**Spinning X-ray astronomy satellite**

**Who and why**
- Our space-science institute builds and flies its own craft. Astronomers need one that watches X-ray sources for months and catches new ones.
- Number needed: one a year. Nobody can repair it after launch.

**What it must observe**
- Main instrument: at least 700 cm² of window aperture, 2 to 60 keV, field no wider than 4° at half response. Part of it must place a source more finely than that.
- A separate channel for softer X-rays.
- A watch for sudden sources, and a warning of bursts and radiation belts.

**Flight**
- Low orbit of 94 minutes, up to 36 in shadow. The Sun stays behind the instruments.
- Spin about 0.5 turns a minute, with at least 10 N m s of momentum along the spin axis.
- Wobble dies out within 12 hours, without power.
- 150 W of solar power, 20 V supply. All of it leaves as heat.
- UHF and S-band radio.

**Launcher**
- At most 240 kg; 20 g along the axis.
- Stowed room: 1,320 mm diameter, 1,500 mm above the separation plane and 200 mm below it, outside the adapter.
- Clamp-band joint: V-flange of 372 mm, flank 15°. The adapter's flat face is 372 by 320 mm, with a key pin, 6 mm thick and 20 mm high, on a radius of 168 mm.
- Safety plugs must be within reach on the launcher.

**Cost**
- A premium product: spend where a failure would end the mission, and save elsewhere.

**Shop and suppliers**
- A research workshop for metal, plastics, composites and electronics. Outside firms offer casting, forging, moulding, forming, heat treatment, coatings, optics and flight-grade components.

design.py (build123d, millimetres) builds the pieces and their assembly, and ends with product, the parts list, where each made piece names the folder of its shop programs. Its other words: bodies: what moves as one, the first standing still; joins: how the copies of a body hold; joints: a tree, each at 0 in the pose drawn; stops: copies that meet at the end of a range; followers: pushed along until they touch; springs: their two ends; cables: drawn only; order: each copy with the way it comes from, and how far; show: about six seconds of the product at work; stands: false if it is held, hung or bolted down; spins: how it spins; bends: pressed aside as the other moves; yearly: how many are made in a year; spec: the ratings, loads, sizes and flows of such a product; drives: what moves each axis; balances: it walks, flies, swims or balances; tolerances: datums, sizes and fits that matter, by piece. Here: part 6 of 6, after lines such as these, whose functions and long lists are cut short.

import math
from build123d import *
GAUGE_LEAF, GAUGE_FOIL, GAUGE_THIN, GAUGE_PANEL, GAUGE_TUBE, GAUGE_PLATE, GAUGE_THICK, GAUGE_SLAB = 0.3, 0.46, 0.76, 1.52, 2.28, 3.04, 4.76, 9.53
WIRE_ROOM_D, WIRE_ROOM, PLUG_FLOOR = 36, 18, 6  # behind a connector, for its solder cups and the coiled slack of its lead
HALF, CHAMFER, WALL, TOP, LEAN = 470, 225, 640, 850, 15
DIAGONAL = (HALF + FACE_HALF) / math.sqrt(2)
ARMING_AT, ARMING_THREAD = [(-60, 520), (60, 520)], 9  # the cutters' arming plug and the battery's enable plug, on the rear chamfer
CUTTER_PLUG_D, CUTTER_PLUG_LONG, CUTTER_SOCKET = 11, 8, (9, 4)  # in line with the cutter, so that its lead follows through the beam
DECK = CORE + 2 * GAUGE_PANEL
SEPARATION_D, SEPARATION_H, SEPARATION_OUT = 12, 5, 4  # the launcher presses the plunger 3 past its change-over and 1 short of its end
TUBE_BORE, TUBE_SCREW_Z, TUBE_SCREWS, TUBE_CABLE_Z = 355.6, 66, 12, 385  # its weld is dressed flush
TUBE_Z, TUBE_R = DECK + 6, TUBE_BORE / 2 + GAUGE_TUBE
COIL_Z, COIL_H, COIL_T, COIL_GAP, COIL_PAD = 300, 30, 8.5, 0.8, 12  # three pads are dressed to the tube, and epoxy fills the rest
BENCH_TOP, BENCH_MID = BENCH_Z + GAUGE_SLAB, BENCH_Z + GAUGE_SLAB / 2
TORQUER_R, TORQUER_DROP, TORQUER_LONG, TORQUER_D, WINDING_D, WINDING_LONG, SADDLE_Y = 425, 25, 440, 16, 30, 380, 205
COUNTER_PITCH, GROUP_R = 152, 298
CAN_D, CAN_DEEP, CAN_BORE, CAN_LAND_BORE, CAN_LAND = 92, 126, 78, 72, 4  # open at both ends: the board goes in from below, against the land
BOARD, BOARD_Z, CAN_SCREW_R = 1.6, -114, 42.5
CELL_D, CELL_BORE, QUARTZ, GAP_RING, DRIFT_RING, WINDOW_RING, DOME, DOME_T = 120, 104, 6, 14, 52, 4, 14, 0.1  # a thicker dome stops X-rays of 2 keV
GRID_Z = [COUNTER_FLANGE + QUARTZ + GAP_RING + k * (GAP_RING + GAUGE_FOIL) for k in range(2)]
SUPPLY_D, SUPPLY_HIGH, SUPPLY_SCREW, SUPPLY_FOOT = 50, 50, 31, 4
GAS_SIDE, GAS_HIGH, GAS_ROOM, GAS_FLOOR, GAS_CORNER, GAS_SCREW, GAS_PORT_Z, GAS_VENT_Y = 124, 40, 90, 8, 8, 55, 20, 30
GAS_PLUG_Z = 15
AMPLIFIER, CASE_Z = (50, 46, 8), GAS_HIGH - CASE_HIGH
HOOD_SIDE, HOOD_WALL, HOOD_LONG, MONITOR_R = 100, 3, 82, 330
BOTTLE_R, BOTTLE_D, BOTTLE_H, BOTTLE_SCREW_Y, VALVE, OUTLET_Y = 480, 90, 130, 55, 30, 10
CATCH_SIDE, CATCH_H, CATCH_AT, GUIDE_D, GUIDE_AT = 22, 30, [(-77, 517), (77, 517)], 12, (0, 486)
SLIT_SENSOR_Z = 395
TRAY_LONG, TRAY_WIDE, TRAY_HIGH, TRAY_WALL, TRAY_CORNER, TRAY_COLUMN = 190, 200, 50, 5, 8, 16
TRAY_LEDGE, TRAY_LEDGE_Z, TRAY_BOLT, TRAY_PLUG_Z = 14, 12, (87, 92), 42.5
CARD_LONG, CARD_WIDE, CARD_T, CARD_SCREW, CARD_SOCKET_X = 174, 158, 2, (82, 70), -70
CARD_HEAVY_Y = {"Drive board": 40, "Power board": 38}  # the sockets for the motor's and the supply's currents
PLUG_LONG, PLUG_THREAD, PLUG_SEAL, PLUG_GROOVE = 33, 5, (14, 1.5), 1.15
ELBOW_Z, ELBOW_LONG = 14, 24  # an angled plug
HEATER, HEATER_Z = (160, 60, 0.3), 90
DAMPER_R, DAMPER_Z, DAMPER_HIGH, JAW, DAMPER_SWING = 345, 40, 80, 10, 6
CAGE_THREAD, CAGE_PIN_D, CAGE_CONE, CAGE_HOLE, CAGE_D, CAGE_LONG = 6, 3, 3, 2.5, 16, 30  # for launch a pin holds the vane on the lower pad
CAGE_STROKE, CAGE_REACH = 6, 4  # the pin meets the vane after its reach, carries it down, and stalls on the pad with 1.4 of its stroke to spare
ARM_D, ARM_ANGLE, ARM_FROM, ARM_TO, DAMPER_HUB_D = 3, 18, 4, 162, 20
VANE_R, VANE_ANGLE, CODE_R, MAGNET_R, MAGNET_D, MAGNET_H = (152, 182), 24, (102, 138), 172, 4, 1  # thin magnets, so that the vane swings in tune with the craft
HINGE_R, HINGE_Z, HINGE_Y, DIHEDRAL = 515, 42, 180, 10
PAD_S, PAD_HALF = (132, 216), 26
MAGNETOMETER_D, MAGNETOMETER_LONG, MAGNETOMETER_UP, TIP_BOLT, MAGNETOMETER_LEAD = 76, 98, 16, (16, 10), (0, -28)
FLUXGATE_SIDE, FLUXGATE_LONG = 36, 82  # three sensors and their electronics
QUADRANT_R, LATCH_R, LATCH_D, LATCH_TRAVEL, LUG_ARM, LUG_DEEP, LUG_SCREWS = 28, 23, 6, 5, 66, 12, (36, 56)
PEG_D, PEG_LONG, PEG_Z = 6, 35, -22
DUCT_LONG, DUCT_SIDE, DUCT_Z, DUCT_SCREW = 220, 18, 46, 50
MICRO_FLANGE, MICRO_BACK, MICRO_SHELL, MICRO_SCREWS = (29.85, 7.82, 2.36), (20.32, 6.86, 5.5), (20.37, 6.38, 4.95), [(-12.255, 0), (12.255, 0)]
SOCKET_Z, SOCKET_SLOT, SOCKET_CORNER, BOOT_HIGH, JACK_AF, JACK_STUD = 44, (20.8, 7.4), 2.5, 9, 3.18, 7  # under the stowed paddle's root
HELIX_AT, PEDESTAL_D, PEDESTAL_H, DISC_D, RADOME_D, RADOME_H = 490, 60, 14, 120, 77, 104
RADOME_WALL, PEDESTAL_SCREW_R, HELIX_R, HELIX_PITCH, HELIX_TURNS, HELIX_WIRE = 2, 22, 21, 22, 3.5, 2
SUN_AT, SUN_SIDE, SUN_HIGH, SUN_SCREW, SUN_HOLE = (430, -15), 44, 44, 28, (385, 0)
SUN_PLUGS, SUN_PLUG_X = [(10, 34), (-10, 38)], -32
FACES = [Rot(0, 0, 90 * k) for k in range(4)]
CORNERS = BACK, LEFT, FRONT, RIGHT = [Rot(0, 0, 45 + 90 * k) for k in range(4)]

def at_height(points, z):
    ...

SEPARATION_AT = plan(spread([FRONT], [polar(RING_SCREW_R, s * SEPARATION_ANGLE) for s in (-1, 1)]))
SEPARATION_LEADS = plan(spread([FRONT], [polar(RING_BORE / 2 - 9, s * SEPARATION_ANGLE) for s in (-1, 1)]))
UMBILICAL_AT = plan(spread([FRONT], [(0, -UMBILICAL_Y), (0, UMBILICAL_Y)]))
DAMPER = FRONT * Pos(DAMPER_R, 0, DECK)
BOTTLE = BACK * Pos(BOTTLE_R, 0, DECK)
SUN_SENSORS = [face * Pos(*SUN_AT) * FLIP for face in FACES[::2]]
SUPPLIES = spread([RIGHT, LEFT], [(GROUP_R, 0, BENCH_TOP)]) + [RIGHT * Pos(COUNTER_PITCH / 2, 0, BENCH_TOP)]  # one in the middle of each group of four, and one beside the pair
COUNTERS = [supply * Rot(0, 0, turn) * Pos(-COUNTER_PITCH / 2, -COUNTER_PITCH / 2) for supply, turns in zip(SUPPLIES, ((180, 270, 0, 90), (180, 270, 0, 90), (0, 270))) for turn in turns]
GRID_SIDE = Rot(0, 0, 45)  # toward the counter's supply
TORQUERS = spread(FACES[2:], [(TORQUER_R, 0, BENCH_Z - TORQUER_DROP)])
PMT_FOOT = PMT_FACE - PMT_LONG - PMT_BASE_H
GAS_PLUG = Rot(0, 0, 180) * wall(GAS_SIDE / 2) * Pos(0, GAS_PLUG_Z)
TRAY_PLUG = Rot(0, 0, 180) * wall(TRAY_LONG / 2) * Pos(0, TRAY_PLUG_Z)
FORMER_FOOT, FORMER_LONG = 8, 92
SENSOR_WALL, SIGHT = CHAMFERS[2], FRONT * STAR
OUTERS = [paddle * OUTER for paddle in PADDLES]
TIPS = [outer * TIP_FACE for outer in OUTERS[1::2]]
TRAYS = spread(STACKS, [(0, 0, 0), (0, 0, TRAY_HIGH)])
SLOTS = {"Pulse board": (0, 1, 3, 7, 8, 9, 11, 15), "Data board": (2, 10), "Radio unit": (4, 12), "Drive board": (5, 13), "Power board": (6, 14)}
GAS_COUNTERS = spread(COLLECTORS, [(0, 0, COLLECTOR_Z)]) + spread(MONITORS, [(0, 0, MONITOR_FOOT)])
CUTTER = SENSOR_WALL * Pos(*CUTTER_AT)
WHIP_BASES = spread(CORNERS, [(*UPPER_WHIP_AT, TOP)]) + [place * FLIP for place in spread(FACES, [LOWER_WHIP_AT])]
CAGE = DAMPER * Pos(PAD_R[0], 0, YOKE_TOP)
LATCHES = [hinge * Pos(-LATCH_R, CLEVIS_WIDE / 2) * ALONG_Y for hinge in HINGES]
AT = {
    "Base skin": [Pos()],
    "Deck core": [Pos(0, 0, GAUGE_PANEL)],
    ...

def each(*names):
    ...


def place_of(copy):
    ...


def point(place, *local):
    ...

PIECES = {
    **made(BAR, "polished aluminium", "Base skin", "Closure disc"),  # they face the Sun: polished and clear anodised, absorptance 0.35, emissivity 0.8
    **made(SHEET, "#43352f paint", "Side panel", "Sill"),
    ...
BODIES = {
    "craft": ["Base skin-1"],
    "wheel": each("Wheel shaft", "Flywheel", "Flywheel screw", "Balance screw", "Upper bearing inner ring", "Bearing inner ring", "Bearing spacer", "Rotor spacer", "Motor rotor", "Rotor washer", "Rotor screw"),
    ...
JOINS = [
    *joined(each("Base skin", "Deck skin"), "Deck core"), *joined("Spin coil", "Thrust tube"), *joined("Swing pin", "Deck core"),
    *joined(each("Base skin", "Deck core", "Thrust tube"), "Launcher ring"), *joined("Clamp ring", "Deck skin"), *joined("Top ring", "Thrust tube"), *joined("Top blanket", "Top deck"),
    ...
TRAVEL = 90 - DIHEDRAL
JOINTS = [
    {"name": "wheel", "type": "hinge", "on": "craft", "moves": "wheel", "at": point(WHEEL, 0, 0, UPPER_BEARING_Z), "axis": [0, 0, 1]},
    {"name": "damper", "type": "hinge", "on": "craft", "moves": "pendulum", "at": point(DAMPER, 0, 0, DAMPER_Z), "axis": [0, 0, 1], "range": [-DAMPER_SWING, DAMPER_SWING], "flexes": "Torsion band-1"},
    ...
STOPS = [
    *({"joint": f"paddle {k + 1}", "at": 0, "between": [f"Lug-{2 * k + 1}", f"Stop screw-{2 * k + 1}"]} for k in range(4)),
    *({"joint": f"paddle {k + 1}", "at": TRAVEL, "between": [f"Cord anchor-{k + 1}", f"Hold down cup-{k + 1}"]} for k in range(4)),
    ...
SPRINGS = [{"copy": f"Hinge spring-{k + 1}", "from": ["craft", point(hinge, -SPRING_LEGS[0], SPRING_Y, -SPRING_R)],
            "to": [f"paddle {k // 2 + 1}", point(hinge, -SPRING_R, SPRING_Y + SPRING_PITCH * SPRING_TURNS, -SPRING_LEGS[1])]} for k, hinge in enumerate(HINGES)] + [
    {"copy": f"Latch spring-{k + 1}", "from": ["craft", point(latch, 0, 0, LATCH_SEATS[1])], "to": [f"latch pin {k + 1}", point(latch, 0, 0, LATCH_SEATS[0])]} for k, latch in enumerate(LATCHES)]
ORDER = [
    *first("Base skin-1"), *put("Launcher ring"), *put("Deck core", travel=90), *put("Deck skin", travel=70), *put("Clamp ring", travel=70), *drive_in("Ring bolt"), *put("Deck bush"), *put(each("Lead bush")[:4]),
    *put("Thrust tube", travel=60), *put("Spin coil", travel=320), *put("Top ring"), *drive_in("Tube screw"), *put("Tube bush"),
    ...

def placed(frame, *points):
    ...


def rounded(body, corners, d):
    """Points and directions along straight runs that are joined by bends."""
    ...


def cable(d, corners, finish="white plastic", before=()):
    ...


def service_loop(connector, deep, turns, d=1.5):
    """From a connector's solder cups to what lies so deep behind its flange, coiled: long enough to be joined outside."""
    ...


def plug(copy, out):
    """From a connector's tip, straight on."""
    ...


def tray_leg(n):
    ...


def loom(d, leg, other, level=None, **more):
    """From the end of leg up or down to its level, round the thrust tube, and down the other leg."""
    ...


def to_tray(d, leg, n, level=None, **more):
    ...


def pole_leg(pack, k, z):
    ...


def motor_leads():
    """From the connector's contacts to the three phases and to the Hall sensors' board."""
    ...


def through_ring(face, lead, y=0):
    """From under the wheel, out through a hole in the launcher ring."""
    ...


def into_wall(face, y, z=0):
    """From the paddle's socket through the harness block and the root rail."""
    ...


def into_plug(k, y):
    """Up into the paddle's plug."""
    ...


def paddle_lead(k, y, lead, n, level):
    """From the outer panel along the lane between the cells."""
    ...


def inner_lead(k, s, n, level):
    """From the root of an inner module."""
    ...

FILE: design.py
def arming_leg(k, s):
    """From a socket on the rear chamfer, past the collectors on the side s."""
    u, z = ARMING_AT[k]
    return placed(BACK, (DIAGONAL - ARMING_THREAD, u, z), (DIAGONAL - 70, u, z), (DIAGONAL - 90, 170 * s, z))


def face_cables(k):
    face, power, radio, pulse, z = FACES[k], POWER[k], RADIO[k], (15, 7, 7, 15)[k], 5 * k
    switch, cutter, whip = place_of(f"Paddle switch-{k + 1}"), place_of(f"Cutter plug-{k + 1}"), WHIP_BASES[(k - 1) % 4]
    riser = MONITOR_R + 45  # in the lightening hole
    return [
        *paddle_lead(k, -2, placed(OUTERS[k], (PAD_S[0] + 16, -PAD_HALF, -1.7), (PAD_S[0] + 16, -2, -1.7)), power, 150 + z),
        *(lead for s in (-1, 1) for lead in inner_lead(k, s, power, 195 + z + s)),
        {"d": 2, "finish": "stainless steel", "through": rounded(f"paddle {k + 1}", placed(place_of(f"Cord stud-{k + 1}"), (0, 0, 0), (0, 0, 25)), 2)},  # the cut hold-down cord
        cable(1.5, placed(switch, (0, -4, 6), (0, -16, 6)) + placed(face, (BOOT_X, -7.5, HINGE_Z + PEG_Z - 16)) + into_plug(k, -7.5)[1:]),
        to_tray(1.5, into_wall(face, 0, 2), DATA[k], 172 + z),
        to_tray(2.5, placed(WHIP_BASES[4 + k], (0, 0, -9), (0, 0, -195 - z)), radio),
        to_tray(2.5, placed(whip, (0, 0, -9), (0, 0, -50)) + placed(face, (405, -215, 700), (405, -50, 680), (riser, -50, 660)), radio, 215 + z),
        to_tray(2, placed(cutter, (0, 0, CUTTER_PLUG_LONG), (0, 0, CUTTER_PLUG_LONG + 7), (85, 0, CUTTER_PLUG_LONG + 7)) + placed(face, (425, 85, 705), (410, 46, 690), (riser, 46, 660)),
                power, 240 + z, finish="red plastic"),  # its bight lets the plug come 70 out of the shoulder
        to_tray(4, plug(f"Monitor connector-{k + 1}", 20), pulse, 265 + z),
    ]


def sun_cables(k):
    sensor, face, inner = SUN_SENSORS[k], FACES[2 * k], SUN_PLUG_X
    loops = [placed(sensor, (inner, y, z), (inner - out, y, z)) + placed(face, (SUN_AT[0] + inner - out, side, -14), (SUN_HOLE[0], side, -14)) for (y, z), out, side in zip(SUN_PLUGS, (72, 66), (-2, 2))]
    return [to_tray(3, loop, DRIVE[2 * k], 140 + 5 * n) for n, loop in enumerate(loops)]


CABLE_BEND, LOOM_R, PAIR = 3.3, 203, ((-1, "red plastic"), (1, "black plastic"))
BOOT_X = HALF + DUCT_SIDE + 2 * MICRO_FLANGE[2] + MICRO_SHELL[2] + BOOT_HIGH / 2
POWER, RADIO, DRIVE, DATA = (14, 6, 6, 14), (4, 4, 12, 12), (5, 5, 13, 13), (2, 2, 10, 10)  # the tray that serves each face
COUNTER_TRAYS = (0, 1, 1, 0, 8, 9, 9, 8, 11, 11)

# Rails. Array: four paddles of three modules, 28 V 5.8 A in all, through blocking diodes and a charge regulator (3 A) on each power board.
#   Cold and unloaded the array reaches 51 V: regulator, diodes and capacitors on its side bear 60 V or more, behind a clamp.
#   A thermistor on the cells sets the charge voltage (23.4 V at 10 C, 22.8 at 25, 22.3 at 35). The processor reads the battery's current, and turns the regulator off and on by command.
#   Bus: 20 V 10 A from the two cell packs, joined by the enable plug on the rear chamfer; a 15 A fuse in each pack and 12 A on each power board.
#   Each power line has three 5 A contacts in the trays' sockets, and two of 9 A on the boards.
#   12 V 3 A from a converter on each power board: one fused line for radio and data, one fused and switched for the pulse boards, which is shed when the battery is low.
#   5 V 0.1 A from a regulator on each board, through a resistor that starves a latch-up.
#   High voltage: 7 kV and 2 kV for the grids from each group's supply; 1 kV on each divider board; 2 kV on each collector's anode frame and in each monitor's amplifier.
#   Each unit has a fuse, a switch and a trim line on its pulse board. All are off at power-up, through the ascent, and when the belt monitors ask.
# Drives: 20 V through an 8 A fuse and a switch of their own on each power board.
# Wheel motor and its Hall sensors: three-phase bridge on drive board 1 (2.9 A rated; a shunt limits it to 8 A), one cable through the launcher ring. It has no brake.
# Torquers, spin coil, gas and vent valves and the damper's cage: H-bridges on the drive boards. Sun sensors, star sensor, magnetometer and damper reader: their inputs.
#   The magnetometer has its own excitation and demodulators: a filtered 5 V 10 mA feed goes out, and three steady voltages come back.
# Counters, collectors, monitors and grid supplies: feeds and pulse inputs of the pulse boards; a gas counter takes two inputs, one for each end of its wires.
#   Each input's peak hold is emptied by the processor as soon as it is read.
# Paddle switches and one thermistor of each pack: inputs of the data boards. Pack heaters: a switch on each power board. Whips and helix: the radio units.
# Cutters: 4.6 A from firing switches on the power boards, behind a fuse, a relay of their own and the arming plug. At rest the relay shorts the firing bus;
#   its coil needs both a separation switch and a command.
CABLES = [
    *(lead for k in range(4) for lead in face_cables(k)), *(lead for k in range(2) for lead in sun_cables(k)),
    *(cable(4, tray_leg(n)[:1] + [tray_leg(n)[1], tray_leg(n)[1] + Vector(0, 0, TRAY_HIGH), tray_leg(n + 1)[0]]) for n in range(0, len(TRAYS), 2)),  # bus within a stack
    *(to_tray(5, tray_leg(n), (n + 2) % len(TRAYS), 160) for n in range(1, len(TRAYS), 2)),  # bus from stack to stack
    *(cable(3, placed(tray * TRAY_PLUG, (0, 0, -PLUG_THREAD), (0, 0, -CARD_SOCKET_X - TRAY_LONG / 2)) + placed(tray, (CARD_SOCKET_X, 0, TRAY_LEDGE_Z + CARD_T))) for tray in TRAYS),
    *(cable(4, placed(TRAYS[n], (PLUG_THREAD - TRAY_LONG / 2, 8, TRAY_PLUG_Z), (CARD_SOCKET_X, 8, TRAY_PLUG_Z), (CARD_SOCKET_X, y, TRAY_PLUG_Z), (CARD_SOCKET_X, y, TRAY_LEDGE_Z + CARD_T)), "red plastic")
      for board, y in CARD_HEAVY_Y.items() for n in SLOTS[board]),
    *(service_loop(place, PLUG_FLOOR + CAN_DEEP + BOARD_Z, 1) for place in AT["Counter connector"]),
    *(cable(3, placed(counter, (8, 0, PMT_FOOT), (8, 0, BOARD_Z + BOARD))) for counter in COUNTERS),  # the tube's flying leads
    *(to_tray(4, plug(f"Counter connector-{k + 1}", 30 + 8 * (k % 4)), n) for k, n in enumerate(COUNTER_TRAYS[:8])),
    *(to_tray(4, plug(f"Counter connector-{k + 1}", 1)[:1] + placed(corner, (COUNTER_PITCH / 2, 0, TUBE_CABLE_Z), (LOOM_R + 12, 0, TUBE_CABLE_Z)), COUNTER_TRAYS[k]) for k, corner in ((8, FRONT), (9, BACK))),
    *(cable(3, placed(counter * GRID_SIDE, (CELL_D / 2, 0, z + GAUGE_FOIL / 2), (COUNTER_PITCH / math.sqrt(2) - SUPPLY_D / 2, 0, z + GAUGE_FOIL / 2)), "red plastic") for counter in COUNTERS for z in GRID_Z),
    *(to_tray(2, placed(supply, (0, 0, 0), (0, 0, -240)), n) for supply, n in zip(SUPPLIES, (0, 8))),
    to_tray(2, placed(SUPPLIES[2], (0, 0, 0), (0, 0, TUBE_CABLE_Z - BENCH_TOP)) + placed(FRONT, (120, 8, TUBE_CABLE_Z), (LOOM_R + 12, 8, TUBE_CABLE_Z)), 11),
    *(to_tray(4, plug(f"Gas counter connector-{k + 1}", 30), 3) for k in range(2)),
    *(to_tray(1.5, placed(valve, (0, 8, 14), (0, 40, 14), (0, 40, 60)), 5) for valve in AT["Vent valve"]),
    *(cable(3, placed(counter * GAS_PLUG, (0, 0, -PLUG_THREAD), (0, 0, (GAS_ROOM - GAS_SIDE) / 2 - 2.5))) for counter in GAS_COUNTERS[:2]),
    *(cable(1.5, placed(counter, *at_height([(PLUG_THREAD - GAS_SIDE / 2, 0), (-36, 0), (-36, 36), (36, 36), (36, 0), (AMPLIFIER[0] / 2, 0)], GAS_PLUG_Z))) for counter in GAS_COUNTERS[2:]),  # slack, to lift the cell out
    *(service_loop(place, PLUG_FLOOR + WIRE_ROOM, 2) for place in AT["Belt monitor connector"] + AT["Star connector"]),
    *motor_leads(),
    *(to_tray(4, plug(f"Belt monitor connector-{k + 1}", 14), n, 350) for k, n in enumerate((9, 1))),

    to_tray(4, placed(place_of("Star connector-1"), (ELBOW_LONG, 0, ELBOW_Z), (ELBOW_LONG + 26, 0, ELBOW_Z)), 13, 360),
    to_tray(2, placed(SENSOR_WALL, (0, SLIT_SENSOR_Z, 0), (0, SLIT_SENSOR_Z, -200)), 5),
    to_tray(2, placed(DAMPER, (CODE_R[0] - 7, 0, DAMPER_Z + ARM_D / 2 + 10), (CODE_R[0] - 7, 0, 150)), 13),
    to_tray(2, placed(CAGE, (0, 0, CAGE_LONG), (0, 0, 105)), 13),
    *paddle_lead(3, 2, placed(TIPS[1], (0, -FLUXGATE_SIDE / 2, 20), (*MAGNETOMETER_LEAD, 20), (*MAGNETOMETER_LEAD, -20)) + placed(OUTERS[3], (PAD_S[1], 12, -6), (PAD_S[0] + 40, 12, -1.7), (PAD_S[0], 2, -1.7)), 13, 145),
    to_tray(4, through_ring(FACES[1], plug("Wheel connector-1", 18) + placed(FACES[1], (60, 0, 9))), 5, 180),
    *(to_tray(2, placed(place, (0, 12 * s, -WINDING_D / 2), (0, 12 * s, 2 * s - 200)), n, finish=colour) for place, n in zip(TORQUERS, (5, 13)) for s, colour in PAIR),
    *(to_tray(2, placed(FACES[2], (TUBE_R + COIL_T, 0, COIL_Z + COIL_H / 2 + 5 * s), (LOOM_R + 10, 0, COIL_Z + COIL_H / 2 + 5 * s)), 13, finish=colour) for s, colour in PAIR),
    to_tray(2, placed(BOTTLE, (0, 0, BOTTLE_H + VALVE), (0, 0, 210)) + placed(BACK, (GROUP_R - 20, 0, DECK + 210)), 5),
    to_tray(5, pole_leg(0, 0, 170), 6, finish="red plastic"), to_tray(5, pole_leg(1, -1, 177), 6, finish="black plastic"),
    *(loom(5, pole_leg(pack, cell, 184), arming_leg(1, s), finish="blue plastic") for pack, cell, s in ((0, -1, 1), (1, 0, -1))),  # the enable plug joins the packs in series
    to_tray(3, arming_leg(0, -1), 14, 230, finish="red plastic"),
    *(to_tray(1.5, placed(place, (0, 0, 3), (0, 0, 60)), n) for place, n in zip(AT["Thermistor"], (2, 6, 10, 14))),
    *(to_tray(1.5, placed(place, (12 * s, 20, HEATER[2]), (12 * s, 20, 20), (12 * s, 115, 20)), n, finish=colour) for place, n in zip(AT["Pack heater"], (6, 14)) for s, colour in PAIR),
    *(to_tray(3, through_ring(face, placed(Pos(*at), (0, 0, PLUG_THREAD - GAUGE_PLATE), (0, 0, 24)), -2), n, 185) for at, face, n in zip(UMBILICAL_AT, FACES[2:], (10, 14))),
    *(to_tray(1.5, through_ring(face, [Vector(*at, -7) + (Vector(hole) - Vector(at)).normalized() * SEPARATION_D / 2, Vector(*hole, -7), Vector(*hole, 20)], 2), n, 190)
      for at, hole, face, n in zip(SEPARATION_AT, SEPARATION_LEADS, FACES[2:], (6, 14))),
    to_tray(2, placed(CUTTER, (0, 0, GAUGE_PANEL), (0, 0, -14)), 14, 200, finish="red plastic"),
    to_tray(2.5, placed(FRONT, (HELIX_AT, 0, -PEDESTAL_H - 1), (HELIX_AT, 0, DECK + 11), (HELIX_AT, 110, DECK + 11)), 12, 165),
    cable(0.8, placed(place_of("Helix former-1"), (0, 0, 1 - GAUGE_PLATE), (0, 0, 3.5), (HELIX_R, 0, 3.5), (HELIX_R, 0, FORMER_FOOT + 1)), "copper"),  # the feeder's core
    cable(1.5, placed(CUTTER, (48, 0, GAUGE_PANEL + 14), (124, -38, 3)), "stainless steel"),  # the stub of the despin cable
    cable(2, placed(SENSOR_WALL, (GUIDE_D / 2, GUIDE_AT[1], CATCH_H - 6), (40, GUIDE_AT[1] + 4, CATCH_H - 6), (CATCH_AT[1][0] - 8, CATCH_AT[1][1] - 8, CATCH_H - 6)), "gold"),  # the hood's lanyard
]

FOLDED = {f"paddle {k + 1}": TRAVEL for k in range(4)}
RELEASED = {f"latch {k + 1}": LATCH_TRAVEL for k in range(len(LATCHES))}

product = {
    "name": "Tenma () X-ray astronomy satellite",
    "yearly": 1,
    "pieces": PIECES,
    "bodies": BODIES,
    "joins": JOINS,
    "joints": JOINTS,
    "stops": STOPS,
    "followers": [{"joint": f"switch {k + 1}", "between": [f"Switch plunger-{k + 1}", f"Peg-{2 * k + 1}"], "toward": 1} for k in range(4)],
    "springs": SPRINGS,
    "bends": [[f"Snubber-{k + 1}", f"{layer}-{k // 2 + 1}"] for k in range(len(AT["Snubber"])) for layer in ("Back skin", "Paddle frame", "Paddle core")],
    "cables": CABLES,
    "drives": [{"joint": "wheel", "by": ["Motor stack-1", "Motor rotor-1"], "rated": 0.1, "peak": 0.28, "speed": 12000, "brake": False},
               {"joint": "cage", "by": ["Cage actuator-1", "Cage pin-1"], "rated": 40, "peak": 40, "speed": 20, "brake": True}],
    "tolerances": {"together": [["Star bracket", "Instrument deck"], ["Star bracket", "Star sensor body"]]},  # the dowels' holes
    "order": ORDER,
    "stands": False,
    "balances": True,  # it flies free
    "spins": {"axis": [0, 0, 1], "at": point(Pos(0, 0, TOP / 2))},
    "show": [
        {"move": {**RELEASED, "cage": CAGE_REACH}, "seconds": 0.3},
        {"move": FOLDED, "seconds": 1.4},
        {"move": {"cage": 0}, "seconds": 0.2},
        {"move": {"wheel": -720, "damper": DAMPER_SWING - 1}, "seconds": 0.6},
        {"move": {**dict.fromkeys(FOLDED, 0), "damper": 1 - DAMPER_SWING}, "seconds": 1.8},
        {"move": {**dict.fromkeys(RELEASED, 0), "damper": 0}, "seconds": 0.3},
        {"move": {"wheel": -3600, "spin": 90}, "seconds": 2, "steady": True},
    ],
    "spec": {"grams": 216000, "volts": 20, "watts": 150, "hot": dict.fromkeys(each("Pack heater"), 30),
             "loads": [{"joint": "paddle 1", "newton_metres": 85}, {"in": "Wheel cover-1", "bar": 1}]},  # the shock at the end of opening, and the wheel's fill in vacuum
}
